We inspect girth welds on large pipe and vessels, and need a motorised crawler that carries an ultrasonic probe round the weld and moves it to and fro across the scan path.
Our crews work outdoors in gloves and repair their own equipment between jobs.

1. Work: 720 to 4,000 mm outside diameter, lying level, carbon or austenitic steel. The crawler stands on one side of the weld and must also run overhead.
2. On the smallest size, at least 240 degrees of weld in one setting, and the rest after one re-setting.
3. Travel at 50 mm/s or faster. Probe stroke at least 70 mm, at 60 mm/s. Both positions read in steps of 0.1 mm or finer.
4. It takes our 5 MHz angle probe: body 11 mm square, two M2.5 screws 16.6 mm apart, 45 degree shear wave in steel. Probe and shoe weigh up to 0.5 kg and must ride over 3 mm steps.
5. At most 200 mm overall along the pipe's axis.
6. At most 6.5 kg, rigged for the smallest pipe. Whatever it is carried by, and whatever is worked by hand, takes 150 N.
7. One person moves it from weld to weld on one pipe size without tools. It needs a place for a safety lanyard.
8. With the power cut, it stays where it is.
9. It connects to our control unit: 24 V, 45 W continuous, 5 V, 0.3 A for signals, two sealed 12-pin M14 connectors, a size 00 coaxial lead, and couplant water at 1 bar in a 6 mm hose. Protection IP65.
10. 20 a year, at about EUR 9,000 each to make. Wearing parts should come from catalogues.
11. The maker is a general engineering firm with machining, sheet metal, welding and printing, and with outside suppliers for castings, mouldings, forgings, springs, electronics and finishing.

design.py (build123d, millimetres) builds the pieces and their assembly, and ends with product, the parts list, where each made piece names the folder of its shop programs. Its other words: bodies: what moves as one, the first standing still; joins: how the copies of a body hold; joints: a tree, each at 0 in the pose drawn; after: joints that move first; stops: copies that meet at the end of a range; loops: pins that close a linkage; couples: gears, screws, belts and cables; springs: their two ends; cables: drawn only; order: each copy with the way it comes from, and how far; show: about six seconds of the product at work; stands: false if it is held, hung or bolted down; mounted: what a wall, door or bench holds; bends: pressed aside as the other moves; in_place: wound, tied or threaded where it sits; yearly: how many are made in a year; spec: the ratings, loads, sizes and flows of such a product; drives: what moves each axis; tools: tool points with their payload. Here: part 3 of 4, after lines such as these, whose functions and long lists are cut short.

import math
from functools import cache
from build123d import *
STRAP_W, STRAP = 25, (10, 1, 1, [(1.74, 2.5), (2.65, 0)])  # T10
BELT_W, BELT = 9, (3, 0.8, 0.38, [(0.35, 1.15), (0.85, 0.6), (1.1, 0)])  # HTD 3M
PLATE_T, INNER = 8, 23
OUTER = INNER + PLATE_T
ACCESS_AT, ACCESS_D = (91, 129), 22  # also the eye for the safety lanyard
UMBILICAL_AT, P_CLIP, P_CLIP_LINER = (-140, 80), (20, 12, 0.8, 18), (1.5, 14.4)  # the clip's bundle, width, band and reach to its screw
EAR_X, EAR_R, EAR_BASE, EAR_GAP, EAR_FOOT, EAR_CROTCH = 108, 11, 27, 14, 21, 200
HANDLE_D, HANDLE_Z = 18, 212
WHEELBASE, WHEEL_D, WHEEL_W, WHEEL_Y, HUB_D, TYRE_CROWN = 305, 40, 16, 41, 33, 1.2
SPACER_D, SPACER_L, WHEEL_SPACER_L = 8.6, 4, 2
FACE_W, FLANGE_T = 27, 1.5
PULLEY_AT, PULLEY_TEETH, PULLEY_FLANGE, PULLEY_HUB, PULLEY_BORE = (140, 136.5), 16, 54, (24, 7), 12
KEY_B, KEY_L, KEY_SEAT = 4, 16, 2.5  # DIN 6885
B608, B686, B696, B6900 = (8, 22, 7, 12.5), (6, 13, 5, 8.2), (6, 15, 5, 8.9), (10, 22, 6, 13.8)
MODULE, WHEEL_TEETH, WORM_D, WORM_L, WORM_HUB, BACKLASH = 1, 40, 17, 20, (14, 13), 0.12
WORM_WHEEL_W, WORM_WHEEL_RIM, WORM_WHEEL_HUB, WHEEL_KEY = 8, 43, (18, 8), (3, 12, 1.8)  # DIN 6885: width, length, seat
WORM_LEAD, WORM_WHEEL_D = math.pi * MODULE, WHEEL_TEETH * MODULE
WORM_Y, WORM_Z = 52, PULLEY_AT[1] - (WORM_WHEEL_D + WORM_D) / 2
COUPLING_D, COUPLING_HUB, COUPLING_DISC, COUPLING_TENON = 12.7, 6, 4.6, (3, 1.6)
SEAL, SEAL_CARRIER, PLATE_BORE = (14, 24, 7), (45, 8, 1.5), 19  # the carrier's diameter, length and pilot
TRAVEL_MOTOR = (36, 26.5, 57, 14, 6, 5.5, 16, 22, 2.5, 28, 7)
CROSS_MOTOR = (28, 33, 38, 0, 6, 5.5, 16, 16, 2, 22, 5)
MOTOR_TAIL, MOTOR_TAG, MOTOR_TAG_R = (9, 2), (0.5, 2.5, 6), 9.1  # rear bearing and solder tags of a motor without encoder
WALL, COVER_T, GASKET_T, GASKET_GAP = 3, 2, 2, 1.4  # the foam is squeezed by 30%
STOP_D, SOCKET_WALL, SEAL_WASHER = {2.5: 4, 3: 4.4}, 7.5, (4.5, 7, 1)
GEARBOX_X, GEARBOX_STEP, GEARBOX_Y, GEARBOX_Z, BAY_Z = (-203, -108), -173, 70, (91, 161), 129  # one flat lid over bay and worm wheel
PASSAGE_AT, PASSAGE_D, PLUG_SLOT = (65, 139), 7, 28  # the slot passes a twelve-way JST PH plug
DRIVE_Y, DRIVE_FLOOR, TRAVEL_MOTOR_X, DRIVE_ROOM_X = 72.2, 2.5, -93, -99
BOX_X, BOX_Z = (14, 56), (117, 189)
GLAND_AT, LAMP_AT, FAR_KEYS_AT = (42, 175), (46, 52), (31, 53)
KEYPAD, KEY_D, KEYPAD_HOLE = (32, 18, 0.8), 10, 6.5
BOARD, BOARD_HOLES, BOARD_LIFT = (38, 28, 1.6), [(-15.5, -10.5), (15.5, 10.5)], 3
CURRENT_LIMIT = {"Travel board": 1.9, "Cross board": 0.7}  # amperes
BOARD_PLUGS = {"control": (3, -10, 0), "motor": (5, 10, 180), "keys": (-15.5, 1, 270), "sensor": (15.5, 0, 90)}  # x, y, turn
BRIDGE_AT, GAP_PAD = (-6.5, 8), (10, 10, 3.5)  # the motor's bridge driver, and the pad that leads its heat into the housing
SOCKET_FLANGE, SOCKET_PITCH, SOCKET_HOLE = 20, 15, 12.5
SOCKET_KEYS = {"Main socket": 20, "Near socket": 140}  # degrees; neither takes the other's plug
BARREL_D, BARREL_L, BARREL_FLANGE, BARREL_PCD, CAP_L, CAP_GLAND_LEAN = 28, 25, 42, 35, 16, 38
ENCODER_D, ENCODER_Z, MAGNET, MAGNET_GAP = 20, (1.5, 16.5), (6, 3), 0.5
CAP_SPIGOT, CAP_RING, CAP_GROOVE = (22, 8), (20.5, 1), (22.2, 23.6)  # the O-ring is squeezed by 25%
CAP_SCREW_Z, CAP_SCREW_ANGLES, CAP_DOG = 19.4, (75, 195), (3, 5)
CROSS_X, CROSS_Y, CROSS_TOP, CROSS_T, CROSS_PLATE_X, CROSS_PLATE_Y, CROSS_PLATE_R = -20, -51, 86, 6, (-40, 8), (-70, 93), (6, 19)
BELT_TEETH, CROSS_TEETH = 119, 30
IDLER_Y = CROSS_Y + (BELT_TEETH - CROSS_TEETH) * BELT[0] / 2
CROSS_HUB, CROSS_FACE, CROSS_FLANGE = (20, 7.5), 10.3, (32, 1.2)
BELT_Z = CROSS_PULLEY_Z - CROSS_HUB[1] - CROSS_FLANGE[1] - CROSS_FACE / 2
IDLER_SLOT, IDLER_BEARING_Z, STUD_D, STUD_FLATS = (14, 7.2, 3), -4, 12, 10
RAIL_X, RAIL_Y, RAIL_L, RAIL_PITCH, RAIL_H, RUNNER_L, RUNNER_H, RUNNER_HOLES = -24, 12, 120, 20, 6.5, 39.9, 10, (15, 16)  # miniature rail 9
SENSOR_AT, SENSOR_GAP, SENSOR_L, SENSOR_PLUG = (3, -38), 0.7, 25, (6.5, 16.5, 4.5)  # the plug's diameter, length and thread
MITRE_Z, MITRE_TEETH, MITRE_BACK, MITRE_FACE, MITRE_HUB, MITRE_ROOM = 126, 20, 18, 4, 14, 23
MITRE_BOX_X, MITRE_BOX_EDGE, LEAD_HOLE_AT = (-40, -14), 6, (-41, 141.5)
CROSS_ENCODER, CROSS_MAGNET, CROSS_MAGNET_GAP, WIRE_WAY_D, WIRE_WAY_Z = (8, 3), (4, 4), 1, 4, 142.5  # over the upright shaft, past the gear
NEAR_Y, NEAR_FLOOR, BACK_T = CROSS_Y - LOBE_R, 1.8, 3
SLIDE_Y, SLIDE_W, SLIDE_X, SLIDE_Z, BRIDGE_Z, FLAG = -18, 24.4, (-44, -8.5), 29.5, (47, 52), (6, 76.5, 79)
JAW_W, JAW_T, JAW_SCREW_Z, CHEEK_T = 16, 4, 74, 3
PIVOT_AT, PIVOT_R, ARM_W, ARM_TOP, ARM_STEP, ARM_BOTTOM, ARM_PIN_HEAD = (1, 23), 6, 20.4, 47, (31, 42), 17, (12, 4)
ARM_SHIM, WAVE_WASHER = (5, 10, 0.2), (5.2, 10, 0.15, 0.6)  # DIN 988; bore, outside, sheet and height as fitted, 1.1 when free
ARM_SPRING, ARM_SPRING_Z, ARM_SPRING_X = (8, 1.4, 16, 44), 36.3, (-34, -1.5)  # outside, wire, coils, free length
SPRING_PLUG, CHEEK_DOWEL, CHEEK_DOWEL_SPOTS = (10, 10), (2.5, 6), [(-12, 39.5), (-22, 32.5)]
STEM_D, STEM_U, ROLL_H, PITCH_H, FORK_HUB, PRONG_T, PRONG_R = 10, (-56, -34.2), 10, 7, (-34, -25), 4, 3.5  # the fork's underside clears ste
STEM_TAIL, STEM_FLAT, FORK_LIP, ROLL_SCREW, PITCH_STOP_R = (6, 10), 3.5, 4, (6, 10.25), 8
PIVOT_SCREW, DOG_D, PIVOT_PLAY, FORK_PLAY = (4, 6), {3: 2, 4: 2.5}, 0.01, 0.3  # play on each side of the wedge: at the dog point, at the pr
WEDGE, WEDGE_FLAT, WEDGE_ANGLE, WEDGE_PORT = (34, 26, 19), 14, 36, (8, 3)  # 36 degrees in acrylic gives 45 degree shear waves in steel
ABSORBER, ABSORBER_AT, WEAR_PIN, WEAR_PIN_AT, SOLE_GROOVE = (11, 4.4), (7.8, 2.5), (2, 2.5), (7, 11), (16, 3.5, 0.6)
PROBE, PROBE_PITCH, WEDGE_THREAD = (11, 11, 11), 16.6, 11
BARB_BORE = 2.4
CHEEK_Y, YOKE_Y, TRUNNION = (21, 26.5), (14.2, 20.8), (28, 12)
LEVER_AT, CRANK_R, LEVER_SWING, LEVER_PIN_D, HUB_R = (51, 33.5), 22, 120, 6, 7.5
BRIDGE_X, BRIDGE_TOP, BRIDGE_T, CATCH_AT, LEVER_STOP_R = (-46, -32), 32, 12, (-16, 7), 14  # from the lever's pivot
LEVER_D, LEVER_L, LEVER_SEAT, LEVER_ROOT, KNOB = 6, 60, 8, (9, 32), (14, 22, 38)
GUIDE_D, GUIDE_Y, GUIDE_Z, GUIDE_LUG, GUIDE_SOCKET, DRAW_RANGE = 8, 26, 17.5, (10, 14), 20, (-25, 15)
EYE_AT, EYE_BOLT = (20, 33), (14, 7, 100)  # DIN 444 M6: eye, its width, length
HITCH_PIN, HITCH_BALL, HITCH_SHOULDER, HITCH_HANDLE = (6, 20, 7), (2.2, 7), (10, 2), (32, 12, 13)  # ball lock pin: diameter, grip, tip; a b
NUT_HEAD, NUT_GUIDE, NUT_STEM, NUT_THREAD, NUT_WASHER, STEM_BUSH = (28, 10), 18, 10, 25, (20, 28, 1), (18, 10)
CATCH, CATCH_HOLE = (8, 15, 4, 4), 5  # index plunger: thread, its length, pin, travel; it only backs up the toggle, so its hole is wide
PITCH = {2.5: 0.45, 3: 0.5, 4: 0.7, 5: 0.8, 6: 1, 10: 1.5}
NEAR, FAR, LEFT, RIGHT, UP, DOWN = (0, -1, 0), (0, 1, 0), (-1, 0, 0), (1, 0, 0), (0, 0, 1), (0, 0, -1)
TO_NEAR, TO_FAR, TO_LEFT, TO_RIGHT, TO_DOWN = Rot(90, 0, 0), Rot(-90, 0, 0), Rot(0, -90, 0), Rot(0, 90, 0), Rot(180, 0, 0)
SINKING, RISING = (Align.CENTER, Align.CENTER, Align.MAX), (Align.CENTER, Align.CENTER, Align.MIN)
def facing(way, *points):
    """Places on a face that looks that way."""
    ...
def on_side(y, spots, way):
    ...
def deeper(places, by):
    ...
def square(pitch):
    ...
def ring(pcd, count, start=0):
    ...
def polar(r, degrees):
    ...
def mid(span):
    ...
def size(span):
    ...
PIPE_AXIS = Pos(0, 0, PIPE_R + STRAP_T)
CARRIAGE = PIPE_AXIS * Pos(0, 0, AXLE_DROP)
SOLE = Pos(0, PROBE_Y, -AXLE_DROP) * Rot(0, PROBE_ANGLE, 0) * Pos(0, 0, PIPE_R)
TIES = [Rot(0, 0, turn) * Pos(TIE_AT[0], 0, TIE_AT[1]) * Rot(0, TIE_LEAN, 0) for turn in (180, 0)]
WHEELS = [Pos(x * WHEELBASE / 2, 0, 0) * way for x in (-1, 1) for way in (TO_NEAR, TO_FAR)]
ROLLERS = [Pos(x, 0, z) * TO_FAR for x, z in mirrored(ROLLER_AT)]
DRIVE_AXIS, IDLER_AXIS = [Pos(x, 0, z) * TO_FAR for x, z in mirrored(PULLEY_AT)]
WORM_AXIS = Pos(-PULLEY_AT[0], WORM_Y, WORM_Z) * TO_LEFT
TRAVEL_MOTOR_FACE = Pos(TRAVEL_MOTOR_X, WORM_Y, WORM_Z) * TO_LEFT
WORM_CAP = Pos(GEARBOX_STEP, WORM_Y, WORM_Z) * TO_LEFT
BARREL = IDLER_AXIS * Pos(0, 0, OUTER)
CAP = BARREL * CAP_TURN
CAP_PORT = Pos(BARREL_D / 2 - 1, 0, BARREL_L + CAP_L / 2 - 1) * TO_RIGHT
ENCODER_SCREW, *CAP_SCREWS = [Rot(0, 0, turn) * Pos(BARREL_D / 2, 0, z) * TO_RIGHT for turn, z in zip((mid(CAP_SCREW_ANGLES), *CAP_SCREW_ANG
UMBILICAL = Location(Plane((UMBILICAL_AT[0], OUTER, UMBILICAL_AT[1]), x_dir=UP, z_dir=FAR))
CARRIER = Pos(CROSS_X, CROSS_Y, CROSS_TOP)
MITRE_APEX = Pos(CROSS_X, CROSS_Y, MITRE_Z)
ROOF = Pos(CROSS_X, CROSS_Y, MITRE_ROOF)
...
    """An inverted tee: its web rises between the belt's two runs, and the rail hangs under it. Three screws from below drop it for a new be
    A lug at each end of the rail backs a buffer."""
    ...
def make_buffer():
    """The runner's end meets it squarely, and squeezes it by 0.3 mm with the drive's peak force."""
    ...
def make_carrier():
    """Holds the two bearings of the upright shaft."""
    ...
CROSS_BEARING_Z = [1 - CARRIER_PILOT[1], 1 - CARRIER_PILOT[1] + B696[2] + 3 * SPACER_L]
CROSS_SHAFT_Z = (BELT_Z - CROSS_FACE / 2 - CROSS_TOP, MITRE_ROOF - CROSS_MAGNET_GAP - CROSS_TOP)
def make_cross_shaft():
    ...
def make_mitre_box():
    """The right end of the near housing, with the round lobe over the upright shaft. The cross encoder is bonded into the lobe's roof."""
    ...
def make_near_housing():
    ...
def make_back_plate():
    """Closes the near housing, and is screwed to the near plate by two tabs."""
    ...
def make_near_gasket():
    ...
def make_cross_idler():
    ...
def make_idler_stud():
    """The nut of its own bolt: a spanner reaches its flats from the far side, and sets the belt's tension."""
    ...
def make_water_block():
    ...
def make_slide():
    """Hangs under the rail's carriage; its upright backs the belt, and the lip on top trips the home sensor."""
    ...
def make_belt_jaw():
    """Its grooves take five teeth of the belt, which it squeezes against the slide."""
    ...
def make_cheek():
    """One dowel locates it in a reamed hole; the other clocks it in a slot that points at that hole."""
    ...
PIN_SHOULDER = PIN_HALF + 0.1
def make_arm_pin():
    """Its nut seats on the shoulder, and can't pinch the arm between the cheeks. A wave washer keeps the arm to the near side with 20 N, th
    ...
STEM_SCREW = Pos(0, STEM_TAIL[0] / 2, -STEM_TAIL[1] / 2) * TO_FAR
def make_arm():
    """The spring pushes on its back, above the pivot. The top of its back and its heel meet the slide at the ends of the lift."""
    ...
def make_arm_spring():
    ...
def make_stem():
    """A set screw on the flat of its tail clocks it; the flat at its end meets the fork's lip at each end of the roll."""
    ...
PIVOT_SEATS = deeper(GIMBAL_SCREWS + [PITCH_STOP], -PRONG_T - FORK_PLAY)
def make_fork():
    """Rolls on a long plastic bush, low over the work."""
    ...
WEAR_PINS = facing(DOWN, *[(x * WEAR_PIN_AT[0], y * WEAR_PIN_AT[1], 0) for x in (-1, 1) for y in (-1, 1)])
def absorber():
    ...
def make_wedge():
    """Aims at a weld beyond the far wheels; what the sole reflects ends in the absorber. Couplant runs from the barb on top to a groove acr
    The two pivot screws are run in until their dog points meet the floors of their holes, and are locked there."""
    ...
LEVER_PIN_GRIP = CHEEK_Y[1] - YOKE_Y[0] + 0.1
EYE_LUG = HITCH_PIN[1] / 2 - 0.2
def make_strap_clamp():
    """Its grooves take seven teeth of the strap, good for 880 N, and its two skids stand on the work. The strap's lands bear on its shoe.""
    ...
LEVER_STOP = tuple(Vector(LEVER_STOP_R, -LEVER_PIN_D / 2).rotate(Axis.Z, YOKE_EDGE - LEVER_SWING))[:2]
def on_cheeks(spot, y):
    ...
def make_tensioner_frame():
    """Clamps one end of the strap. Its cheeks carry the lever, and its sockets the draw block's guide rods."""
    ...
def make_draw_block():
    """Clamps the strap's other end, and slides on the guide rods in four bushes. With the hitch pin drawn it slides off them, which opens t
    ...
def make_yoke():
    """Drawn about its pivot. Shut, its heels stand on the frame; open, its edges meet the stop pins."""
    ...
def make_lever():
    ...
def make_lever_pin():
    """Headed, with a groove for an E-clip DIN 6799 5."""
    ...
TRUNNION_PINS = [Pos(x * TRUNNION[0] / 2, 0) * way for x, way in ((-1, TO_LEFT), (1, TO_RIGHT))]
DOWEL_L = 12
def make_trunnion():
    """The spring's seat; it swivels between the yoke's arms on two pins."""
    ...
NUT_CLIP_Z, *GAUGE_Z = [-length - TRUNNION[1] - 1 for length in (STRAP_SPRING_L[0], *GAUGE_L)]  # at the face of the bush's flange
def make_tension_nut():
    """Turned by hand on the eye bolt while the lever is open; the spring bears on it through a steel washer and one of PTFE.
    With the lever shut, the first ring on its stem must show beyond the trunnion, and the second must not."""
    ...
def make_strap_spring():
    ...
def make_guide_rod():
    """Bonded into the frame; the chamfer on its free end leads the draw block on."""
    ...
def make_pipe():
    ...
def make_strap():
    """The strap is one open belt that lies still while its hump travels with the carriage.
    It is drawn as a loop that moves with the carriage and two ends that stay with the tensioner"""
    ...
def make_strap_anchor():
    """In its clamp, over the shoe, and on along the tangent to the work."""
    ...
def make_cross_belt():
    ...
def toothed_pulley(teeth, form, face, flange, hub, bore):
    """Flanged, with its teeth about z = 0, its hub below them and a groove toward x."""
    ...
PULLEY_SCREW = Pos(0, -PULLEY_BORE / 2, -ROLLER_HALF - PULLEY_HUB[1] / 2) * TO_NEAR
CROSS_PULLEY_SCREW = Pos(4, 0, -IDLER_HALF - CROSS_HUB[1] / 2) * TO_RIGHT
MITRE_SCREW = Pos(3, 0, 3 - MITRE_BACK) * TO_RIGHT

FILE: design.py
def make_strap_pulley():
    with BuildPart() as pulley:
        add(toothed_pulley(PULLEY_TEETH, STRAP, FACE_W, (PULLEY_FLANGE, FLANGE_T), PULLEY_HUB, PULLEY_BORE))
        with Locations((PULLEY_BORE / 2, 0)):
            Box(2 * (KEY_B - KEY_SEAT + 0.3), KEY_B, 2 * INNER, mode=Mode.SUBTRACT)
        drilled(deeper([PULLEY_SCREW], -7), 4, 8)
    return pulley.part


def make_cross_pulley():
    with BuildPart() as pulley:
        add(toothed_pulley(CROSS_TEETH, BELT, CROSS_FACE, CROSS_FLANGE, CROSS_HUB, 8))
        drilled(deeper([CROSS_PULLEY_SCREW], -7), 4, 8)
    return pulley.part


def make_mitre_gear():
    """Module 1, drawn about the apex of its pitch cone."""
    cone = MITRE_TEETH * MODULE / math.sqrt(2)
    flank = [(1, -1.4), (0.95, -0.7), (0.72, 0), (0.53, 0.5), (0.3, 1)]
    heel = Plane((cone / math.sqrt(2), 0, -cone / math.sqrt(2)), x_dir=(0, -1, 0), z_dir=(-1, 0, 1))
    outline = [heel.from_local_coords((u * MODULE, h * MODULE)) for u, h in flank + [(-u, h) for u, h in flank[::-1]]]
    toe = 1 - MITRE_FACE / cone
    root = (Vector(cone, -cone) - Vector(1.25, 1.25) * MODULE) / math.sqrt(2)
    tooth = Solid.make_loft([Wire.make_polygon([point * k for point in outline]) for k in (0.995, toe + 0.005)], ruled=True)
    with BuildPart() as gear:
        revolve(section((3, root.Y * toe), (root.X * toe, root.Y * toe), (root.X, root.Y), (8, -12), (MITRE_HUB / 2, -12), (MITRE_HUB / 2, -MITRE_BACK), (3, -MITRE_BACK)))
        with PolarLocations(0, MITRE_TEETH):
            add(tooth)
        drilled(deeper([MITRE_SCREW], -5), 3, 6)
    return gear.part


def make_worm():
    """One start, right-handed; its lead angle is 3.4 degrees."""
    root, depth, slope = WORM_D / 2 - 1.25 * MODULE, 2.5 * MODULE, math.tan(math.radians(20))
    floor = (WORM_LEAD + BACKLASH) / 4 - 1.25 * MODULE * slope
    groove = section((root, -floor), (root + depth, -floor - depth * slope), (root + depth, floor + depth * slope), (root, floor))
    turn = Solid.sweep(groove, Wire([Edge.make_helix(WORM_LEAD, WORM_LEAD, WORM_D / 2)]), is_frenet=True)
    with BuildPart() as worm:
        revolve(stepped(WORM_Z_ENDS[0], (WORM_D + 2 * MODULE, WORM_L / 2), (WORM_HUB[0], WORM_Z_ENDS[1])))
        for k in range(-4, 4):
            add(Pos(0, 0, k * WORM_LEAD) * turn, mode=Mode.SUBTRACT)
        Hole(B608[0] / 2)
        drilled(deeper([WORM_SCREW], -3), 3, 4)
    return worm.part


def tooth_gap(z):
    """The room that the worm's thread sweeps in the wheel, in the plane z beside the worm's axis."""
    r, pitch_r = WORM_WHEEL_D / 2, WORM_D / 2

    def flank(hand, radius, rolling=True):
        h = math.sqrt(radius ** 2 - z ** 2)
        along = lambda h: hand * ((WORM_LEAD + BACKLASH) / 4 + (pitch_r - math.hypot(z, h)) * math.tan(math.radians(20))) + WORM_LEAD * math.atan2(z, h) / math.tau
        touch = (pitch_r - h) * 0.01 / (along(h + 0.01) - along(h)) if rolling else along(h)
        spot = Vector(r + pitch_r - h, touch).rotate(Axis.Z, math.degrees((along(h) - touch) / r))
        return spot.X, spot.Y, z

    left, right = [[flank(hand, pitch_r + 1.25 * MODULE, False), *[flank(hand, pitch_r + k * MODULE) for k in (1, 0.4, -0.3, -1.1)]] for hand in (-1, 1)]
    return Wire.make_polygon(left + right[::-1])


def make_worm_wheel():
    """Throated, so that the worm touches it along a line."""
    half, (width, _, seat) = WORM_WHEEL_W / 2, WHEEL_KEY
    gap = Solid.make_loft([tooth_gap(z) for z in (-half - 0.05, 0, half + 0.05)])
    with BuildPart() as wheel:
        revolve(stepped(-half - WORM_WHEEL_HUB[1], (WORM_WHEEL_HUB[0], -half), (WORM_WHEEL_RIM, half), lead=0))
        Torus((WORM_WHEEL_D + WORM_D) / 2, WORM_D / 2 - MODULE, mode=Mode.SUBTRACT)
        with PolarLocations(0, WHEEL_TEETH, 180 / WHEEL_TEETH):
            add(gap, mode=Mode.SUBTRACT)
        Hole(B6900[0] / 2)
        with Locations((B6900[0] / 2, 0)):
            Box(2 * (width - seat + 0.2), width, 2 * WORM_Y, mode=Mode.SUBTRACT)
    return wheel.part


def make_coupling_hub():
    with BuildPart() as hub:
        revolve(stepped(0, (COUPLING_D, COUPLING_HUB), lead=0.2))
        Box(COUPLING_D - 1, COUPLING_TENON[0] - 0.02, COUPLING_TENON[1], align=SINKING)
        drilled([Pos(0, 0, COUPLING_HUB)], B686[0], COUPLING_HUB)
        drilled(deeper([COUPLING_SCREW], -4), 3, 5)
    return hub.part


def make_coupling_disc():
    with BuildPart() as disc:
        Cylinder(COUPLING_D / 2, COUPLING_DISC - 0.2)
        with Locations(*[Pos(0, 0, -COUPLING_Z) * hub for hub in COUPLING_HUBS]):
            Box(COUPLING_D, COUPLING_TENON[0], COUPLING_TENON[1] + 0.1, align=SINKING, mode=Mode.SUBTRACT)
    return disc.part


# Bought: motors, rail, bearings and seals


def gear_motor(form):
    """A planetary gear motor, the gearbox's face on z = 0. It ends in an encoder with a six-way socket, or in two solder tags."""
    d, gear, can, encoder, shaft, _, _, boss, boss_h, pcd, deep = form
    tail_d, tail = (0.9 * d, encoder) if encoder else MOTOR_TAIL
    with BuildPart() as motor:
        revolve(stepped(-gear - can - tail, (tail_d, -gear - can), (d - 0.3, -gear - 0.5), (d - 1, -gear), (d, 0), (boss, boss_h), lead=0.2))
        drilled(ring(pcd, 4, 45), 3, deep)
        drilled([Pos(0, 0, boss_h)], shaft + 0.1, boss_h + deep)
        if encoder:
            with Locations((0, 0, -gear - can - encoder)):
                Box(5, 14, 8, mode=Mode.SUBTRACT)
        else:
            with Locations(*deeper(ring(2 * MOTOR_TAG_R, 2), gear + can)):
                Box(*MOTOR_TAG, align=SINKING)
    return motor.part


def gear_motor_shaft(form):
    shaft, flat, length = form[4:7]
    with BuildPart() as piece:
        revolve(stepped(0.1 - form[10], (shaft, length)))
        with Locations((flat, 0, length)):
            Box(shaft, shaft, 1.5 * length, mode=Mode.SUBTRACT)
    return piece.part


def rail_section(play):
    half = [(4.5 + play, -play), (4.5 + play, 2.9), (3.7 + play, 3.8), (3.7 + play, 4.4), (4.5 + play, 5.2), (4.5 + play, RAIL_H + play)]
    return Plane.YZ * rounded(*half, *[(-y, z) for y, z in half[::-1]])


def make_rail():
    with BuildPart() as rail:
        extrude(rail_section(0), amount=RAIL_L / 2, both=True)
        drilled(deeper(RAIL_HOLES, -RAIL_H), 3.5, RAIL_H)
        drilled(deeper(RAIL_HOLES, -RAIL_H), 6, 3.5)
    return rail.part


def make_runner():
    with BuildPart() as runner:
        with Locations((0, 0, 2)):
            Box(RUNNER_L - 10, 20, RUNNER_H - 2, align=RISING)
            Box(RUNNER_L, 19.4, RUNNER_H - 2.4, align=RISING)
        extrude(rail_section(0.05), amount=RUNNER_L, both=True, mode=Mode.SUBTRACT)
        drilled(deeper(RUNNER_SPOTS, -RUNNER_H), 3, 3)
    return runner.part


def turned(*corners):
    with BuildPart() as piece:
        revolve(section(*corners))
    return piece.part


def washer(bore, d, thickness):
    return turned((bore / 2, 0), (d / 2, 0), (d / 2, thickness), (bore / 2, thickness))


def make_wave_washer():
    bore, d, sheet, height = WAVE_WASHER
    crest = (height - sheet) / 2
    rims = [Edge.make_spline([polar(r, turn) + Vector(0, 0, crest * (1 + math.cos(math.radians(3 * turn)))) for turn in range(0, 360, 10)], periodic=True) for r in (bore / 2, d / 2)]
    with BuildPart() as piece:
        extrude(Face.make_surface_from_curves(*rims), amount=sheet, dir=UP)
    return piece.part


def o_ring(bore, cord):
    with BuildPart() as piece:
        Torus((bore + cord) / 2, cord / 2)
    return piece.part


def inner_ring(form):
    return washer(form[0], form[3], form[2])


def outer_ring(form):
    _, d, width, inner = form
    shield = d / 2 - 0.18 * (d - form[0]) / 1.6
    return turned((inner / 2 + 0.05, 0.3), (shield, 0.3), (shield, 0), (d / 2, 0), (d / 2, width), (shield, width), (shield, width - 0.3), (inner / 2 + 0.05, width - 0.3))


def make_shaft_seal():
    r, rim, width = SEAL[0] / 2, SEAL[1] / 2, SEAL[2]
    return turned((rim - 0.4, 0), (rim, 0.7), (rim, width), (rim - 1.6, width), (rim - 1.6, 2), (r + 2, 2), (r + 2.4, width - 0.5), (r + 1.5, width - 0.5), (r - 0.1, 5), (r + 1.2, 2), (r + 1.5, 0))


def flanged_bush(bore, flange, length):
    """Its flange stands on z = 0."""
    return turned((bore / 2, 1 - length), (bore / 2 + 1, 1 - length), (bore / 2 + 1, 0), (flange / 2, 0), (flange / 2, 1), (bore / 2, 1))


def parallel_key(width, length):
    with BuildPart() as key:
        extrude(key_outline(0, width, length), amount=width)
    return key.part


def round_part(z, *steps, lead=0.3, bore=0, hexagon=None):
    """A bought part of stepped rounds, perhaps hollow, perhaps with a hexagon (across flats, from z, to z)."""
    with BuildPart() as piece:
        revolve(stepped(z, *steps, lead=lead))
        if hexagon:
            with BuildSketch(Plane.XY.offset(hexagon[1])):
                RegularPolygon(hexagon[0] / 2, 6, major_radius=False)
            extrude(amount=hexagon[2] - hexagon[1])
        if bore:
            Hole(bore / 2)
    return piece.part


def make_knob():
    neck, belly, length = KNOB
    with BuildPart() as knob:
        revolve(section((0, 0), (neck / 2, 0, 1.5), (belly / 2 + 1.5, length, 9), (0, length)))
        drilled([TO_DOWN], LEVER_D, 8)
    return knob.part


def make_eye_bolt():
    """Its eye lies about x, and its shank points up."""
    eye, width, length = EYE_BOLT
    with BuildPart() as bolt:
        revolve(stepped(0, (6, length)))
        Cylinder(eye / 2, width, rotation=(0, 90, 0))
        Cylinder((HITCH_PIN[0] + 0.03) / 2, width, rotation=(0, 90, 0), mode=Mode.SUBTRACT)
    return bolt.part


def make_hitch_pin():
    """Its shoulder seats on z = 0; its two balls sink while the button is pressed."""
    (d, grip, tip), (ball, across) = HITCH_PIN, HITCH_BALL
    with BuildPart() as pin:
        revolve(stepped(-grip - tip, (d, 0), HITCH_SHOULDER, (d, HITCH_SHOULDER[1] + HITCH_HANDLE[2] / 2), lead=0))
        chamfer(pin.edges().sort_by(Axis.Z)[0], 0.15 * d)
        with Locations(*deeper(ring(across - ball, 2), grip + ball / 2)):
            Sphere(ball / 2)
    return pin.part


HITCH_TOP = HITCH_SHOULDER[1] + HITCH_HANDLE[2]


def make_hitch_handle():
    length, width, height = HITCH_HANDLE
    with BuildPart() as handle:
        with BuildSketch(Plane.XY.offset(HITCH_SHOULDER[1])):
            SlotOverall(length, width)
        extrude(amount=height)
        fillet(handle.edges().filter_by(Plane.XY), 1.5)
        drilled([Pos(0, 0, HITCH_TOP)], HITCH_PIN[0], height)
        drilled([Pos(0, 0, HITCH_TOP)], HITCH_PIN[0] + 0.3, 4.7)
    return handle.part


def make_hitch_button():
    with BuildPart() as button:
        revolve(section((0, HITCH_TOP - 2), (HITCH_PIN[0] / 2, HITCH_TOP - 2), (HITCH_PIN[0] / 2, HITCH_TOP + 3.5, 0.6), (0, HITCH_TOP + 3.5)))
    return button.part


P_CLIP_AXIS = Pos(-P_CLIP[3], 0, P_CLIP[0] / 2 + P_CLIP_LINER[0] + P_CLIP[2])


def make_umbilical_clip():
    """Its two legs lie on z = 0, with their screw hole at the origin."""
    bundle, width, band, reach = P_CLIP
    with BuildPart() as clip:
        with BuildSketch(Plane.XZ):
            add(oblong((-reach, width / 2), (0, 2 * band)))
            with Locations((-reach, P_CLIP_AXIS.position.Z)):
                Circle(P_CLIP_AXIS.position.Z)
                Circle(bundle / 2 + P_CLIP_LINER[0], mode=Mode.SUBTRACT)
        extrude(amount=width / 2, both=True)
        drilled([Pos(0, 0, 2 * band)], 5.3, 2 * band)
    return clip.part


def make_catch_body():
    with BuildPart() as body:
        add(round_part(-CATCH[1], (CATCH[0], 0), lead=0.6, hexagon=(10, 0, 5)))
        Hole(CATCH[2] / 2 + 0.03)
    return body.part


def make_catch_pin():
    with BuildPart() as pin:
        revolve(section((0, -CATCH[1] - CATCH[3]), (CATCH[2] / 2, -CATCH[1] - CATCH[3], 0.3), (CATCH[2] / 2, 5.3), (5.6, 5.3), (5.6, 12, 4), (9, 15, 1.5), (9, 22.3, 5), (0, 22.3)))
    return pin.part


# Bought: electrics


def make_socket(key):
    """A sealed round twelve-pin socket, M14 x 1, with a square flange and its key at that angle."""
    with BuildPart() as socket:
        revolve(stepped(-9, (SOCKET_HOLE - 0.3, 4), (14, 13)))
        with BuildSketch():
            RectangleRounded(SOCKET_FLANGE, SOCKET_FLANGE, 2.4)
            with Locations(*square(SOCKET_PITCH)):
                Circle(1.35, mode=Mode.SUBTRACT)
        extrude(amount=2)
        drilled([Pos(0, 0, 13)], 11, 7)
        with Locations(*deeper(ring(7.8, 9) + ring(2.8, 3), -6)):
            Cylinder(0.5, 5, align=RISING)
        with Locations(Rot(0, 0, key) * Pos(5.5, 0, 6)):
            Box(1.6, 1.2, 6.5, align=RISING)
    return socket.part


def make_plug():
    with BuildPart() as plug:
        revolve(stepped(6, (18, 15), (12, 17), (15, 26), lead=0.6))
        with Locations(*deeper(ring(18.4, 18), -10.5)):
            Cylinder(0.7, 9, mode=Mode.SUBTRACT)
        drilled([Pos(0, 0, 13)], 14, 7)
        drilled([Pos(0, 0, 26)], 8, 5)
    return plug.part


def make_gland():
    return round_part(-8, (12, 5.5), (16.8, 17), (13, 22), lead=0.8, bore=3.2, hexagon=(15, 0, 3.5))


def make_small_gland():
    return round_part(-5, (6, 4), (8.5, 11), (6, 15), lead=0.6, bore=3.2, hexagon=(8, 0, 3))


def make_lamp():
    return round_part(-9, (6, 0), (7.5, 1), (4.5, 2.5), lead=0.4)


def make_coax_socket():
    return round_part(-PLATE_T - 3, (7, 0), (9, 2), (6.4, 14), bore=2)


def make_encoder():
    return round_part(ENCODER_Z[0], (ENCODER_D - 0.05, ENCODER_Z[1]), (5, ENCODER_Z[1] + 2))

def make_home_sensor():
    return round_part(0, (5, SENSOR_L))


def make_sensor_plug():
    """The sensor's end seats on z = 0."""
    d, length, deep = SENSOR_PLUG
    with BuildPart() as plug:
        revolve(stepped(-deep, (d, length - deep - 4), (4.5, length - deep), lead=0.3))
        drilled(ends(-deep, 0)[:1], 5, deep)
    return plug.part


def make_breather():
    return round_part(-4, (5, 0), (7.8, 9), lead=0.6)


def make_keypad():
    with BuildPart() as keypad:
        with BuildSketch():
            RectangleRounded(*KEYPAD[:2], 2)
        extrude(amount=KEYPAD[2])
        with Locations(*[(x * KEYPAD[0] / 4.5, 0, KEYPAD[2]) for x in (-1, 1)]):
            Cone(KEY_D / 2, KEY_D / 2 - 1.5, 0.7, align=RISING)
        Box(4, 1, 6, align=SINKING)
    return keypad.part


def make_gap_pad():
    with BuildPart() as pad:
        Box(*GAP_PAD)
    return pad.part


def make_probe():
    with BuildPart() as probe:
        with BuildSketch():
            RectangleRounded(PROBE_PITCH + 5.5, PROBE[1], 2)
        extrude(amount=3)
        with BuildSketch():
            RectangleRounded(*PROBE[:2], 1.5)
        extrude(amount=PROBE[2])
        Cylinder(2.5, PROBE[2] + 5, align=RISING)
        drilled([Pos(x * PROBE_PITCH / 2, 0, 3) for x in (-1, 1)], 2.7, 3)
    return probe.part


def make_barb(hose, length, stud=4.5):
    teeth = [(r, 4 + length * (k + part) / 3) for k in range(3) for r, part in ((hose / 2, 0), (hose / 2, 0.25), (hose / 2 + 0.4, 0.25))]
    with BuildPart() as barb:
        revolve(section((0, -stud), (2.5, -stud), (2.5, 4), *teeth, (hose / 2 - 0.1, 4 + length), (0, 4 + length)))
        with BuildSketch():
            RegularPolygon(4, 6, major_radius=False)
        extrude(amount=4)
        Hole(BARB_BORE / 2)
    return barb.part


# Bought: fasteners


def socket_screw(corners, key, top, depth):
    with BuildPart() as screw:
        revolve(section(*corners))
        with BuildSketch(Plane.XY.offset(top)):
            RegularPolygon(key / 2, 6, major_radius=False)
        extrude(amount=-depth, mode=Mode.SUBTRACT)
    return screw.part


def shank(m, length):
    return [(0, -length), (0.39 * m, -length), (m / 2, 0.12 * m - length)]


@cache
def cap_screw(m, length):
    head = {2.5: 4.5, 3: 5.5, 4: 7}[m] / 2
    return socket_screw(shank(m, length) + [(m / 2, 0), (head, 0), (head, 0.9 * m), (0.9 * head, m), (0, m)], {2.5: 2, 3: 2.5, 4: 3}[m], m, 0.55 * m)


@cache
def button_screw(m, length):
    head, top = 0.95 * m, 0.55 * m
    return socket_screw(shank(m, length) + [(m / 2, 0), (head, 0), (head, 0.15 * top), (0.88 * head, 0.45 * top), (0.66 * head, 0.8 * top), (0.42 * head, top), (0, top)], 0.62 * m, top, 0.35 * m)


@cache
def flat_screw(m, length):
    return socket_screw(shank(m, length) + [(m / 2, -0.62 * m), (1.12 * m, 0), (0, 0)], 0.62 * m, 0, 0.4 * m)


@cache
def set_screw(m, length):
    return socket_screw(shank(m, length) + [(m / 2, 0), (0, 0)], m / 2, 0, 1.5)


def dog_screw(m, length):
    dog = DOG_D[m] / 2
    return socket_screw([(0, -length), (dog, -length), (dog, m / 2 - length), (m / 2, m / 2 - length), (m / 2, 0), (0, 0)], m / 2, 0, 1.5)


def make_shoulder_screw():
    d, length = ROLL_SCREW
    return socket_screw(shank(5, 9.5) + [(2.5, -2.4), (1.93, -2.4), (1.93, 0), (d / 2, 0), (d / 2, length), (5, length), (5, length + 4.1), (4.6, length + 4.5), (0, length + 4.5)], 3, length + 4.5, 2.5)


def hex_nut(flats, height, bore=0):
    with BuildPart() as piece:
        with BuildSketch():
            RegularPolygon(flats / 2, 6, major_radius=False)
        extrude(amount=height)
        revolve(stepped(0, (1.17 * flats, height), lead=0.08 * flats), mode=Mode.INTERSECT)
        if bore:
            Hole(bore / 2)
    return piece.part


def make_idler_bolt():
    with BuildPart() as bolt:
        add(hex_nut(7, 2.8))
        revolve(section(*shank(4, 8), (2, 0), (0, 0)))
    return bolt.part


def lock_nut(m, flats, body, height):
    with BuildPart() as nut:
        with BuildSketch():
            RegularPolygon(flats / 2, 6, major_radius=False)
        extrude(amount=height)
        revolve(section((m / 2, 0), (flats / 2, 0), (0.58 * flats, 0.5), (0.58 * flats, body - 0.5), (0.47 * flats, body), (0.4 * flats, height), (m / 2, height)), mode=Mode.INTERSECT)
    return nut.part


def dowel(d, length):
    return round_part(0, (d, length), lead=0.1 * d)


def e_clip(groove, outside, thickness):
    with BuildPart() as clip:
        with BuildSketch():
            Circle(outside / 2)
            Circle(groove / 2, mode=Mode.SUBTRACT)
            Rectangle(outside, 0.82 * groove, align=(Align.MIN, Align.CENTER), mode=Mode.SUBTRACT)
        extrude(amount=thickness)
    return clip.part


# Places of the small parts

SIDES = (NEAR, FAR)
FRAME_SCREWS = [place for way in SIDES for place in on_side(way[1] * OUTER, FRAME_SPOTS, way)]
EARS = [Rot(0, 0, turn) * Pos(EAR_X, 0) for turn in (180, 0)]
PULLEY_AXES = [DRIVE_AXIS, IDLER_AXIS]
WHEEL_SPACERS = [wheel * Pos(0, 0, z) for wheel in WHEELS for z in (OUTER, OUTER + WHEEL_SPACER_L + B696[2])]
WHEEL_BEARINGS = deeper(WHEEL_SPACERS, -WHEEL_SPACER_L)
NUT_SPACERS = deeper(WHEELS, -WHEEL_SEAT)
ROLLER_BEARINGS = [roller * Pos(0, 0, z) for roller in ROLLERS for z in (-ROLLER_HALF, ROLLER_HALF - B608[2])]
SHAFT_BEARINGS = [axis * Pos(0, 0, z) for axis in PULLEY_AXES for z in (-INNER - B6900[2], INNER)]
FIXED_BEARING, FLOATING_BEARING = [WORM_AXIS * Pos(0, 0, z) for z in (WORM_Z_ENDS[1], FLOATING_Z)]
CROSS_BEARINGS = [CARRIER * Pos(0, 0, z) for z in CROSS_BEARING_Z]
CROSS_SPACERS = [CROSS_BEARINGS[0] * Pos(0, 0, B696[2] + k * SPACER_L) for k in range(3)] + [CROSS_BEARINGS[1] * Pos(0, 0, B696[2])]
IDLER_BEARINGS = [IDLER * Pos(0, 0, z) for z in (IDLER_BEARING_Z, IDLER_BEARING_Z + B696[2])]
WORM_END, WHEEL_END, IDLER_END = FIXED_BEARING * Pos(0, 0, B608[2]), DRIVE_AXIS * Pos(0, 0, WHEEL_Z[1]), IDLER_BEARINGS[0] * TO_DOWN
CROSS_PULLEY = Pos(CROSS_X, CROSS_Y, BELT_Z) * TO_DOWN
HALF_TOOTH = Rot(0, 0, 180 / MITRE_TEETH)
MITRE_GEARS = [MITRE_APEX, MITRE_APEX * TO_RIGHT * HALF_TOOTH]
GLAND, LAMP, COAX = facing(RIGHT, (BOX_X[1], *GLAND_AT)) + facing(UP, (*LAMP_AT, BOX_Z[1])) + on_side(OUTER, [ACCESS_AT], FAR)
SENSOR = Pos(*SENSOR_AT, FLAG[2] + SENSOR_GAP)
ARM_FLANGES = [ARM_PIN * end for end in ends(-ARM_W / 2 - 1, ARM_W / 2 + 1)]
UMBILICAL_WASHER = UMBILICAL * Pos(0, 0, 2 * P_CLIP[2])
CAP_DOGS = [BARREL * place * Pos(0, 0, (CAP_SPIGOT[0] - BARREL_D - CAP_DOG[0]) / 2 + CAP_DOG[1]) for place in CAP_SCREWS]
WEDGE_BARB = SOLE * Pos(*WEDGE_PORT, WEDGE[2])
ROLL_BUSH = SOLE * Pos(FORK_HUB[1], 0, ROLL_H) * TO_RIGHT
LEVER_PINS = [YOKE * Location(Plane((0, way[1] * CHEEK_Y[1], 0), DOWN, way)) for way in SIDES]
HITCH = EYE * Pos(0, -EYE_LUG) * TO_NEAR
LEVER_CLIPS, NUT_CLIP = deeper(LEVER_PINS, LEVER_PIN_GRIP + 0.7), NUT * Pos(0, 0, NUT_CLIP_Z - 1) * Rot(0, 0, 90)
EYE_BOLT_AT = Pos(EYE.position - CRANK_PIN.position) * DRAW_ROD
CATCH_NUT = on_cheeks(CATCH_AT, CHEEK_Y[1])[0]
CATCH_BODY = CATCH_NUT * Pos(0, 0, CATCH[1] - size(CHEEK_Y) + 0.3)
SQUEEZE = (GASKET_T - GASKET_GAP) / 2


def fitted(part, *places, frame=CARRIAGE):
    return [frame * place * part for place in places]


def on_tensioner(part, *places):
    return fitted(part, *places, frame=TENSIONER)


if __name__ == "__main__":
    assembly = Compound(children=[
        PIPE_AXIS * make_pipe(),  # Pipe-1
        CARRIAGE * make_strap(),  # Strap-1
        *on_tensioner(make_strap_anchor(), *CLAMPS),  # Strap anchor end
        CARRIAGE * make_near_plate(),  # Near plate-1
        CARRIAGE * make_far_plate(),  # Far plate-1
        *fitted(make_tie(), *TIES),  # Tie
        CARRIAGE * make_deck(),  # Deck-1
        CARRIAGE * make_hanger(),  # Hanger-1
        *fitted(make_ear(), *EARS),  # Ear
        *fitted(make_handle(), Pos(0, 0, HANDLE_Z) * TO_RIGHT),  # Handle
        *fitted(flat_screw(5, 20), *[ear * Pos(PLATE_T / 2, 0, HANDLE_Z) * TO_RIGHT for ear in EARS]),  # Handle screw
        *fitted(flat_screw(4, 16), *FRAME_SCREWS),  # Frame screw
        *fitted(make_axle(), *WHEELS[1::2]),  # Axle
        *fitted(make_wheel_spacer(), *WHEEL_SPACERS, *NUT_SPACERS),  # Wheel spacer
        *fitted(inner_ring(B696), *WHEEL_BEARINGS),  # Wheel bearing inner
        *fitted(outer_ring(B696), *WHEEL_BEARINGS),  # Wheel bearing outer
        *fitted(make_wheel_hub(), *deeper(WHEELS, -WHEEL_Y)),  # Wheel hub
        *fitted(make_tyre(), *deeper(WHEELS, -WHEEL_Y)),  # Tyre
        *fitted(lock_nut(5, 8, 4.7, 6.2), *deeper(NUT_SPACERS, -WHEEL_SPACER_L)),  # Wheel nut
        *fitted(make_roller(), *ROLLERS),  # Roller
        *fitted(make_roller_axle(), *ROLLERS),  # Roller axle
        *fitted(make_roller_sleeve(), *[roller * end for roller in ROLLERS for end in ends(0, 0) + ends(-ROLLER_HALF, ROLLER_HALF)]),  # Roller sleeve
        *fitted(inner_ring(B608), *ROLLER_BEARINGS),  # Roller bearing inner
        *fitted(outer_ring(B608), *ROLLER_BEARINGS),  # Roller bearing outer
        *fitted(make_drive_shaft(), DRIVE_AXIS),  # Drive shaft
        *fitted(make_encoder_shaft(), IDLER_AXIS),  # Encoder shaft
        *fitted(make_strap_pulley(), *PULLEY_AXES),  # Strap pulley
        *fitted(parallel_key(KEY_B, KEY_L), *[axis * Pos(PULLEY_BORE / 2 - KEY_SEAT, 0) for axis in PULLEY_AXES]),  # Key
        *fitted(set_screw(4, 5), *[axis * PULLEY_SCREW * Pos(0, 0, 5) for axis in PULLEY_AXES]),  # Pulley set screw
        *fitted(inner_ring(B6900), *SHAFT_BEARINGS),  # Shaft bearing inner
        *fitted(outer_ring(B6900), *SHAFT_BEARINGS),  # Shaft bearing outer
        CARRIAGE * make_gearbox(),  # Gearbox-1
        *fitted(button_screw(4, 16), *GEARBOX_SCREWS),  # Gearbox screw
        *fitted(make_seal_carrier(), DRIVE_AXIS * Pos(0, 0, OUTER)),  # Seal carrier
        *fitted(make_shaft_seal(), DRIVE_AXIS * Pos(0, 0, OUTER + SEAL_CARRIER[1] - SEAL[2])),  # Shaft seal
        *fitted(make_seal_sleeve(), DRIVE_AXIS * Pos(0, 0, INNER + B6900[2])),  # Seal sleeve
        *fitted(parallel_key(*WHEEL_KEY[:2]), DRIVE_AXIS * Pos(B6900[0] / 2 - WHEEL_KEY[2], 0, mid(WHEEL_Z))),  # Wheel key
        *fitted(make_worm_wheel(), DRIVE_AXIS * Pos(0, 0, WORM_Y)),  # Worm wheel
        *fitted(washer(4.3, 16, 1.2), WHEEL_END),  # Wheel washer
        *fitted(make_worm_shaft(), WORM_AXIS),  # Worm shaft
        *fitted(make_worm(), WORM_AXIS),  # Worm
        *fitted(set_screw(3, 3), *[WORM_AXIS * place * Pos(0, 0, 2.5) for place in (WORM_SCREW, *[hub * COUPLING_SCREW for hub in COUPLING_HUBS])]),  # Worm set screw
        *fitted(inner_ring(B608), FIXED_BEARING),  # Worm bearing inner
        *fitted(outer_ring(B608), FIXED_BEARING),  # Worm bearing outer
        *fitted(inner_ring(B686), FLOATING_BEARING),  # Floating bearing inner
        *fitted(outer_ring(B686), FLOATING_BEARING),  # Floating bearing outer
        *fitted(washer(4.3, 12, 1), WORM_END),  # Worm washer
        *fitted(button_screw(4, 8), WHEEL_END * Pos(0, 0, 1.2), WORM_END * Pos(0, 0, 1)),  # Shaft end screw
        *fitted(make_coupling_hub(), *[WORM_AXIS * hub for hub in COUPLING_HUBS]),  # Coupling hub
        *fitted(make_coupling_disc(), WORM_AXIS * Pos(0, 0, COUPLING_Z)),  # Coupling disc
        *fitted(washer(3.2, 9, 0.8), IDLER_END),  # End washer
        *fitted(button_screw(3, 6), IDLER_END * Pos(0, 0, 0.8)),  # End screw
        *fitted(make_worm_cap(), WORM_CAP),  # Worm cap
        *fitted(button_screw(2.5, 8), *WORM_CAP_SCREWS),  # Worm cap screw
        *fitted(make_lid_gasket(), Pos(0, 0, GEARBOX_Z[1] - SQUEEZE)),  # Lid gasket
        *fitted(make_gearbox_lid(), Pos(0, 0, GEARBOX_Z[1] + GASKET_GAP)),  # Gearbox lid
        *fitted(button_screw(2.5, 8), *LID_SCREWS),  # Lid screw
        CARRIAGE * make_drive_housing(),  # Drive housing-1
        *fitted(washer(*SEAL_WASHER), *HOUSING_HOLES),  # Seal washer
        *fitted(button_screw(4, 10), *deeper(HOUSING_HOLES, -SEAL_WASHER[2])),  # Housing screw
        *fitted(gear_motor(TRAVEL_MOTOR), TRAVEL_MOTOR_FACE),  # Travel motor
        *fitted(gear_motor_shaft(TRAVEL_MOTOR), TRAVEL_MOTOR_FACE * Rot(0, 0, -90)),  # Travel motor shaft
        *fitted(cap_screw(3, 8), *TRAVEL_MOTOR_SCREWS),  # Travel motor screw
        *fitted(make_drive_gasket(), side(DRIVE_Y + GASKET_GAP + SQUEEZE).location),  # Drive gasket
        *fitted(make_drive_cover(), side(DRIVE_Y + GASKET_GAP + COVER_T).location),  # Drive cover
        *fitted(button_screw(2.5, 8), *COVER_SCREWS),  # Cover screw
        *fitted(make_cover_stop(), *deeper(LID_SCREWS + COVER_SCREWS, COVER_T + GASKET_GAP)),  # Cover stop
        *fitted(make_travel_board(), BOARDS[0]),  # Travel board
        *fitted(make_cross_board(), BOARDS[1]),  # Cross board
        *fitted(make_gap_pad(), BOARDS[0] * Pos(*BRIDGE_AT, -BOARD_LIFT / 2)),  # Gap pad
        *fitted(washer(2.7, 5, BOARD_LIFT), *deeper(sum(BOARD_SCREWS, []), BOARD[2] + BOARD_LIFT)),  # Board spacer
        *fitted(button_screw(2.5, 8), *sum(BOARD_SCREWS, [])),  # Board screw
        *fitted(make_socket(SOCKET_KEYS["Main socket"]), SOCKETS[0]),  # Main socket
        *fitted(make_socket(SOCKET_KEYS["Near socket"]), SOCKETS[1]),  # Near socket
        *fitted(button_screw(2.5, 6), *sum(SOCKET_SCREWS, [])),  # Socket screw
        *fitted(make_plug(), SOCKETS[0]),  # Plug
        *fitted(make_keypad(), *KEYPADS),  # Keypad
        *fitted(make_lamp(), LAMP),  # Lamp
        *fitted(washer(4.5, PASSAGE_D, 14), Pos(GEARBOX_X[1], *PASSAGE_AT) * TO_LEFT),  # Passage grommet
        *fitted(washer(3.2, 5, 12), Pos(MITRE_BOX_X[0] + 4, *LEAD_HOLE_AT) * TO_LEFT),  # Lead grommet
        *fitted(washer(2.4, WIRE_WAY_D, 8), WIRE_WAY * TO_LEFT),  # Encoder grommet
        *fitted(make_gland(), GLAND),  # Gland
        *fitted(make_coax_socket(), COAX),  # Coaxial socket
        *fitted(make_umbilical_clip(), UMBILICAL),  # Umbilical clip
        *fitted(washer(P_CLIP[0], P_CLIP[0] + 2 * P_CLIP_LINER[0], P_CLIP_LINER[1]), UMBILICAL * P_CLIP_AXIS * TO_FAR * Pos(0, 0, -P_CLIP_LINER[1] / 2)),  # Umbilical liner
        *fitted(washer(5.3, 10, 1), UMBILICAL_WASHER),  # Umbilical washer
        *fitted(button_screw(5, 10), UMBILICAL_WASHER * Pos(0, 0, 1)),  # Umbilical screw
        *fitted(make_encoder_barrel(), BARREL),  # Encoder barrel
        *fitted(button_screw(3, 10), *[BARREL * place for place in BARREL_SCREWS]),  # Barrel screw
        *fitted(make_encoder(), BARREL),  # Encoder
        *fitted(round_part(0, MAGNET, lead=0.2), IDLER_AXIS * Pos(0, 0, MAGNET_Z)),  # Magnet
        *fitted(make_encoder_cap(), CAP),  # Encoder cap
        *fitted(o_ring(*CAP_RING), CAP * Pos(0, 0, mid(CAP_GROOVE))),  # Cap ring
        *fitted(dog_screw(*CAP_DOG), *CAP_DOGS),  # Cap set screw
        *fitted(set_screw(3, 4), BARREL * ENCODER_SCREW * Pos(0, 0, -0.025)),  # Encoder set screw
        *fitted(make_small_gland(), CAP * CAP_PORT, LEAD_PORT),  # Small gland
        CARRIAGE * make_cross_plate(),  # Cross plate-1
        CARRIAGE * make_rail_bar(),  # Rail bar-1
        *fitted(button_screw(4, 30), *WEB_SCREWS),  # Web screw
        *fitted(cap_screw(4, 12), *BEAM_SCREWS),  # Beam screw
        *fitted(make_rail(), RAIL),  # Rail
        *fitted(make_runner(), RUNNER),  # Runner
        *fitted(cap_screw(3, 8), *[RAIL * hole * Pos(0, 0, 3) for hole in RAIL_HOLES]),  # Rail screw
        *fitted(make_buffer(), *BUFFERS),  # Buffer
        *fitted(make_carrier(), CARRIER),  # Carrier
        *fitted(button_screw(3, 8), *[CARRIER * place for place in CARRIER_SCREWS]),  # Carrier screw
        *fitted(make_cross_shaft(), CARRIER),  # Cross shaft
        *fitted(inner_ring(B696), *CROSS_BEARINGS, *IDLER_BEARINGS),  # Cross bearing inner
        *fitted(outer_ring(B696), *CROSS_BEARINGS, *IDLER_BEARINGS),  # Cross bearing outer
        *fitted(make_spacer(), *CROSS_SPACERS),  # Spacer
        *fitted(make_cross_pulley(), CROSS_PULLEY),  # Cross pulley
        *fitted(set_screw(4, 6), CROSS_PULLEY * CROSS_PULLEY_SCREW * Pos(0, 0, 5.5)),  # Cross pulley set screw
        *fitted(make_mitre_gear(), *MITRE_GEARS),  # Mitre gear
        *fitted(set_screw(3, 4), *[gear * MITRE_SCREW * Pos(0, 0, 3.5) for gear in MITRE_GEARS]),  # Mitre set screw
        CARRIAGE * make_mitre_box(),  # Mitre box-1
        *fitted(round_part(0, CROSS_ENCODER, lead=0.2), ROOF),  # Cross encoder
        *fitted(round_part(0, CROSS_MAGNET, lead=0.2), CARRIER * Pos(0, 0, CROSS_SHAFT_Z[1] - CROSS_MAGNET[1])),  # Cross magnet
        *fitted(cap_screw(3, 30), *MITRE_BOX_SCREWS),  # Mitre box screw
        *fitted(set_screw(4, 4), LOBE_SCREW),  # Lobe set screw
        *fitted(make_breather(), BREATHER),  # Breather
        CARRIAGE * make_near_housing(),  # Near housing-1
        *fitted(gear_motor(CROSS_MOTOR), CROSS_MOTOR_FACE),  # Cross motor
        *fitted(gear_motor_shaft(CROSS_MOTOR), CROSS_MOTOR_FACE * HALF_TOOTH),  # Cross motor shaft
        *fitted(cap_screw(3, 10), *CROSS_MOTOR_SCREWS),  # Cross motor screw
        *fitted(make_near_gasket(), side(NEAR_RIM + GASKET_GAP + SQUEEZE).location),  # Near gasket
        *fitted(make_back_plate_stop(), *deeper(NEAR_SCREWS, BACK_T + GASKET_GAP)),  # Back plate stop
        CARRIAGE * make_back_plate(),  # Back plate-1
        *fitted(flat_screw(3, 12), *NEAR_SCREWS),  # Near housing screw
        *fitted(button_screw(4, 10), *BACK_SCREWS),  # Back plate screw
        *fitted(make_cross_idler(), IDLER),  # Cross idler
        *fitted(make_idler_stud(), IDLER),  # Idler stud
        *fitted(make_idler_bolt(), Pos(CROSS_X, IDLER_Y, CROSS_TOP - IDLER_SLOT[2]) * Rot(0, 0, 90)),  # Idler bolt
        *fitted(make_cross_belt(), Pos(CROSS_X, CROSS_Y, BELT_Z)),  # Cross belt
        *fitted(make_home_sensor(), SENSOR),  # Home sensor
        *fitted(make_sensor_plug(), SENSOR * Pos(0, 0, SENSOR_L)),  # Sensor plug
        *fitted(hex_nut(7, 2.5, bore=5), Pos(*SENSOR_AT, CROSS_TOP)),  # Sensor nut
        CARRIAGE * make_water_block(),  # Water block-1
        *fitted(cap_screw(3, 16), *WATER_SCREWS),  # Water block screw
        *fitted(make_barb(4, 9), WATER_PORTS[0]),  # Hose barb
        *fitted(make_barb(4, 9, WEDGE_THREAD), WEDGE_BARB),  # Wedge barb
        *fitted(make_barb(6, 14), WATER_PORTS[1]),  # Inlet barb
        CARRIAGE * make_slide(),  # Slide-1
        *fitted(cap_screw(3, 16), *SLIDE_SCREWS),  # Slide screw
        CARRIAGE * make_belt_jaw(),  # Belt jaw-1
        *fitted(cap_screw(2.5, 8), *JAW_SCREWS),  # Jaw screw
        *fitted(make_cheek(), *[Pos(0, SLIDE_Y + way[1] * (SLIDE_W + CHEEK_T) / 2) for way in SIDES]),  # Cheek
        *fitted(button_screw(3, 8), *CHEEK_SCREWS),  # Cheek screw
        *fitted(dowel(*CHEEK_DOWEL), *deeper(CHEEK_DOWELS, CHEEK_DOWEL[1] - CHEEK_T)),  # Cheek dowel
        *fitted(make_arm_pin(), ARM_PIN),  # Arm pin
        *fitted(washer(4.3, 9, 0.8), ARM_PIN * Pos(0, 0, PIN_SHOULDER)),  # Arm washer
        *fitted(lock_nut(4, 7, 3.2, 5), ARM_PIN * Pos(0, 0, PIN_SHOULDER + 0.8)),  # Arm nut
        *fitted(flanged_bush(5, 11, 5), *[ARM_PIN * end for end in ends(-ARM_W / 2, ARM_W / 2)]),  # Arm bush
        *fitted(washer(5.3, 10, 1), ARM_FLANGES[0]),  # Arm thrust washer
        *fitted(washer(*ARM_SHIM), ARM_FLANGES[1], ARM_FLANGES[1] * Pos(0, 0, ARM_SHIM[2] + WAVE_WASHER[3])),  # Arm shim
        *fitted(make_wave_washer(), ARM_FLANGES[1] * Pos(0, 0, ARM_SHIM[2])),  # Arm wave washer
        CARRIAGE * make_arm(),  # Arm-1
        *fitted(make_arm_spring(), Pos(ARM_SPRING_X[0], SLIDE_Y, ARM_SPRING_Z) * TO_RIGHT),  # Arm spring
        *fitted(set_screw(*SPRING_PLUG), Pos(ARM_SPRING_X[0] - SPRING_PLUG[1], SLIDE_Y, ARM_SPRING_Z) * TO_LEFT),  # Spring plug
        *fitted(make_stem(), NOSE),  # Stem

        *fitted(set_screw(4, 8), NOSE * STEM_SCREW * Pos(0, 0, 7.5)),  # Stem set screw
        *fitted(make_shoulder_screw(), NOSE * Pos(0, 0, size(STEM_U))),  # Roll pivot
        *fitted(make_fork(), SOLE),  # Fork
        *fitted(flanged_bush(ROLL_SCREW[0], 12, 10), ROLL_BUSH),  # Roll bush
        *fitted(dog_screw(*PIVOT_SCREW), *[SOLE * place for place in PIVOT_SEATS]),  # Pitch pivot
        *fitted(make_wedge(), SOLE),  # Wedge
        *fitted(absorber(), SOLE),  # Absorber
        *fitted(dowel(*WEAR_PIN), *[SOLE * place for place in deeper(WEAR_PINS, WEAR_PIN[1])]),  # Wear pin
        *fitted(make_probe(), SOLE * SLOPE),  # Probe
        *fitted(cap_screw(2.5, 8), *[SOLE * place for place in PROBE_SCREWS]),  # Probe screw
        TENSIONER * make_tensioner_frame(),  # Tensioner frame-1
        *on_tensioner(make_draw_block(), DRAW),  # Draw block
        *on_tensioner(make_strap_clamp(), *CLAMPS),  # Strap clamp
        *on_tensioner(cap_screw(4, 16), *[clamp * place for clamp in CLAMPS for place in CLAMP_SCREWS]),  # Clamp screw
        *on_tensioner(make_guide_rod(), *GUIDES),  # Guide rod
        *on_tensioner(flanged_bush(GUIDE_D, 15, GUIDE_LUG[0]), *[DRAW * place for place in GUIDE_BUSHES]),  # Guide bush
        *on_tensioner(make_hitch_pin(), HITCH),  # Hitch pin
        *on_tensioner(make_hitch_handle(), HITCH),  # Hitch handle
        *on_tensioner(make_hitch_button(), HITCH),  # Hitch button
        *on_tensioner(make_yoke(), YOKE),  # Yoke
        *on_tensioner(make_lever(), LEVER),  # Lever
        *on_tensioner(make_knob(), LEVER * Pos(0, 0, LEVER_L - 8)),  # Knob
        *on_tensioner(make_lever_pin(), *LEVER_PINS),  # Lever pin
        *on_tensioner(e_clip(5, 11, 0.7), *LEVER_CLIPS),  # Lever clip
        *on_tensioner(dowel(LEVER_PIN_D, DOWEL_L), *deeper(on_cheeks(LEVER_STOP, CHEEK_Y[1]), DOWEL_L)),  # Stop pin
        *on_tensioner(make_trunnion(), DRAW_ROD),  # Trunnion
        *on_tensioner(flanged_bush(NUT_STEM, *STEM_BUSH), DRAW_ROD * Pos(0, 0, -TRUNNION[1] / 2) * TO_DOWN),  # Trunnion bush
        *on_tensioner(dowel(LEVER_PIN_D, DOWEL_L), *[DRAW_ROD * place for place in deeper(TRUNNION_PINS, DOWEL_L - size(YOKE_Y))]),  # Trunnion pin
        *on_tensioner(make_strap_spring(), DRAW_ROD * Pos(0, 0, TRUNNION[1] / 2)),  # Strap spring
        *on_tensioner(make_tension_nut(), NUT),  # Tension nut
        *on_tensioner(washer(*NUT_WASHER), NUT),  # Spring seat
        *on_tensioner(washer(*NUT_WASHER), NUT * Pos(0, 0, NUT_WASHER[2])),  # Nut thrust washer
        *on_tensioner(e_clip(8, 16, 1), NUT_CLIP),  # Nut clip
        *on_tensioner(make_eye_bolt(), EYE_BOLT_AT),  # Eye bolt
        *on_tensioner(make_catch_body(), CATCH_BODY),  # Catch body
        *on_tensioner(make_catch_pin(), CATCH_BODY),  # Catch pin
        *on_tensioner(hex_nut(13, 4, bore=CATCH[0]), CATCH_NUT),  # Catch nut
    ])


# The product

ALUMINIUM, STAINLESS, ACETAL = "aluminium 6061-T6", "stainless steel 303", "acetal (POM)"
GREY, BLACK, YELLOW, BLUED = "#c4c4c0 anodised aluminium", "#161816 anodised aluminium", "#e4d81e anodised aluminium", "#4fa6c8 paint"


def made(material, finish, *names, **words):
    return {name: {"folder": name.lower().replace(" ", "_"), "material": material, "finish": finish, **words} for name in names}


def standard(size, *names, finish="stainless steel", material="stainless steel"):
    return {name: {"bought": size, "finish": finish, "material": material} for name in names}


def unit(title, material, finish, grams, *threads, **words):
    return {"bought": title, "material": material, "finish": finish, "grams": grams, **({"threads": list(threads)} if threads else {}), **words}


def thread(male, d, length, place=Pos(), pitch=None):
    """A thread that runs down from a place."""
    return {"male": male, "d": d, "pitch": pitch or PITCH[d], "from": tuple(place.position), "to": tuple((place * Pos(0, 0, -length)).position)}


def motor_threads(form):
    return [thread(False, 3, form[10], place) for place in ring(form[9], 4, 45)]


def some(name, *numbers):
    return [f"{name}-{number}" for number in numbers]


def every(name, count):
    return some(name, *range(1, count + 1))


def one(*names):
    return [f"{name}-1" for name in names]


def rings(name, *numbers):
    return some(f"{name} bearing inner", *numbers) + some(f"{name} bearing outer", *numbers)


def point(place, frame=CARRIAGE):
    return tuple((frame * place).position)


def way_of(place, frame=CARRIAGE):
    return tuple((frame * place).z_axis.direction)


def put(copies, way=UP, travel=40):
    return {"put": copies, "from": way, "travel": travel}


def clip_on(copy, place):
    return put([copy], tuple(-(TENSIONER * place).x_axis.direction), 20)


def each(names, way, travel=40):
    """One after the other, the same way."""
    return [put([name], way, travel) for name in names]


def group(name, first, *steps):
    return {"group": name, "steps": [{"put": [first]}, *steps]}


def put_in(steps):
    return [copy for step in steps for copy in (put_in(step["steps"]) if "group" in step else step["put"]) if copy[0] != "@"]


def hinge(name, on, place, frame=CARRIAGE, moves=None, **words):
    return {"name": name, "type": "hinge", "on": on, "moves": moves or name, "at": point(place, frame), "axis": way_of(place, frame), **words}


def cable(d, *stations, finish="black rubber"):
    """Stations are (point, direction) on the carriage, or (body, point, direction)."""
    return {"d": d, "finish": finish, "through": [[body[0] if body else "carriage", point(Pos(at)), way] for *body, at, way in stations]}


def leaving(place, z=0):
    return tuple((place * Pos(0, 0, z)).position), way_of(place, Pos())


def entering(place, z=0):
    at, way = leaving(place, z)
    return at, tuple(-Vector(way))


def plug(board, name, way, along=0):
    x, y, turn = BOARD_PLUGS[name]
    return point(Pos(x, y, BOARD[2] + 6) * Pos(polar(along, turn)), BOARDS[board]), way


STRAP_NAME = "timing belt T10, 25 wide, open length, polyurethane with high-flex steel cords, for pulleys from 15 teeth and back idlers from 50 mm"
TRAVEL_MOTOR_NAME = "planetary gear motor 36 mm, 24 V, 1100 rpm, 0.2 N m, ordered with a 6 mm D shaft, 16 long"
CROSS_MOTOR_NAME = "planetary gear motor 28 mm, 24 V, 60 rpm, 0.6 N m, with solder tags"
SOCKET_NAME = "sealed circular panel connector M14 x 1, 12 pins, square flange, 60 V, 3 A"
RAIL_NAME = "profile rail and carriage miniature 9, long, 120 long, 2.55 kN"
CATCH_NAME = "index plunger M8x1, pin 4, travel 4, with rest position"
HITCH_NAME = "ball lock pin 6 x 20, T handle, stainless, 16 kN double shear"
P_CLIP_NAME = "P-clip 20 mm, band 12 wide, rubber-lined stainless steel, M5"
BARB_THREAD = thread(True, 5, 3.7, Pos(0, 0, -0.8))

PIECES = {
    **made(ALUMINIUM, GREY, "Near plate", "Far plate", "Tie", "Deck", "Hanger", "Ear", "Roller", "Roller sleeve", "Gearbox", "Gearbox lid", "Worm cap", "Drive housing", "Drive cover",
           "Cross plate", "Rail bar", "Carrier", "Mitre box", "Near housing", "Back plate", "Cross idler", "Slide", "Belt jaw", "Arm", "Seal carrier", "Strap clamp", "Draw block"),
    **made(ALUMINIUM, GREY, "Encoder barrel", "Encoder cap"),
    **made(ALUMINIUM, BLACK, "Cheek", "Stem", "Fork"),
    **made(ALUMINIUM, YELLOW, "Tensioner frame", "Yoke", "Trunnion"),
    **made("aluminium 7075-T6", GREY, "Guide rod", "Tension nut"),
    **made(STAINLESS, "stainless steel", "Spacer", "Wheel spacer", "Cover stop", "Back plate stop", "Drive shaft", "Encoder shaft", "Cross shaft", "Idler stud", "Arm pin", "Worm shaft", "Seal sleeve"),
    **made("stainless steel 420", "stainless steel", "Axle", "Roller axle"),  # quenched and tempered as sold
    **made("alloy steel 42CrMo4", "nickel", "Lever", "Lever pin"),
    **made("stainless steel 304", "stainless steel", "Arm spring", "Strap spring"),
    **made(ACETAL, "black plastic", "Handle"),
    **made(ACETAL, "#efead0 plastic", "Wheel hub"),
    **made(ALUMINIUM, "aluminium", "Water block"),
    **made("TPU", "#70746e plastic", "Tyre"),
    **made("acrylic", "#8f968c plastic", "Wedge"),
    **made("foam", "black rubber", "Lid gasket", "Drive gasket", "Near gasket"),  # closed-cell EPDM
    **made("FR4", "green plastic", *CURRENT_LIMIT),
    **made("rubber EPDM", "black rubber", "Buffer"),
    "Pipe": {"bought": "steel pipe 720 x 8", "material": "steel", "finish": "#a6a69e paint", "prop": True},
    **{name: unit(STRAP_NAME, "TPU", "#c9c436 plastic", grams) for name, grams in (("Strap", 290), ("Strap anchor end", 13))},
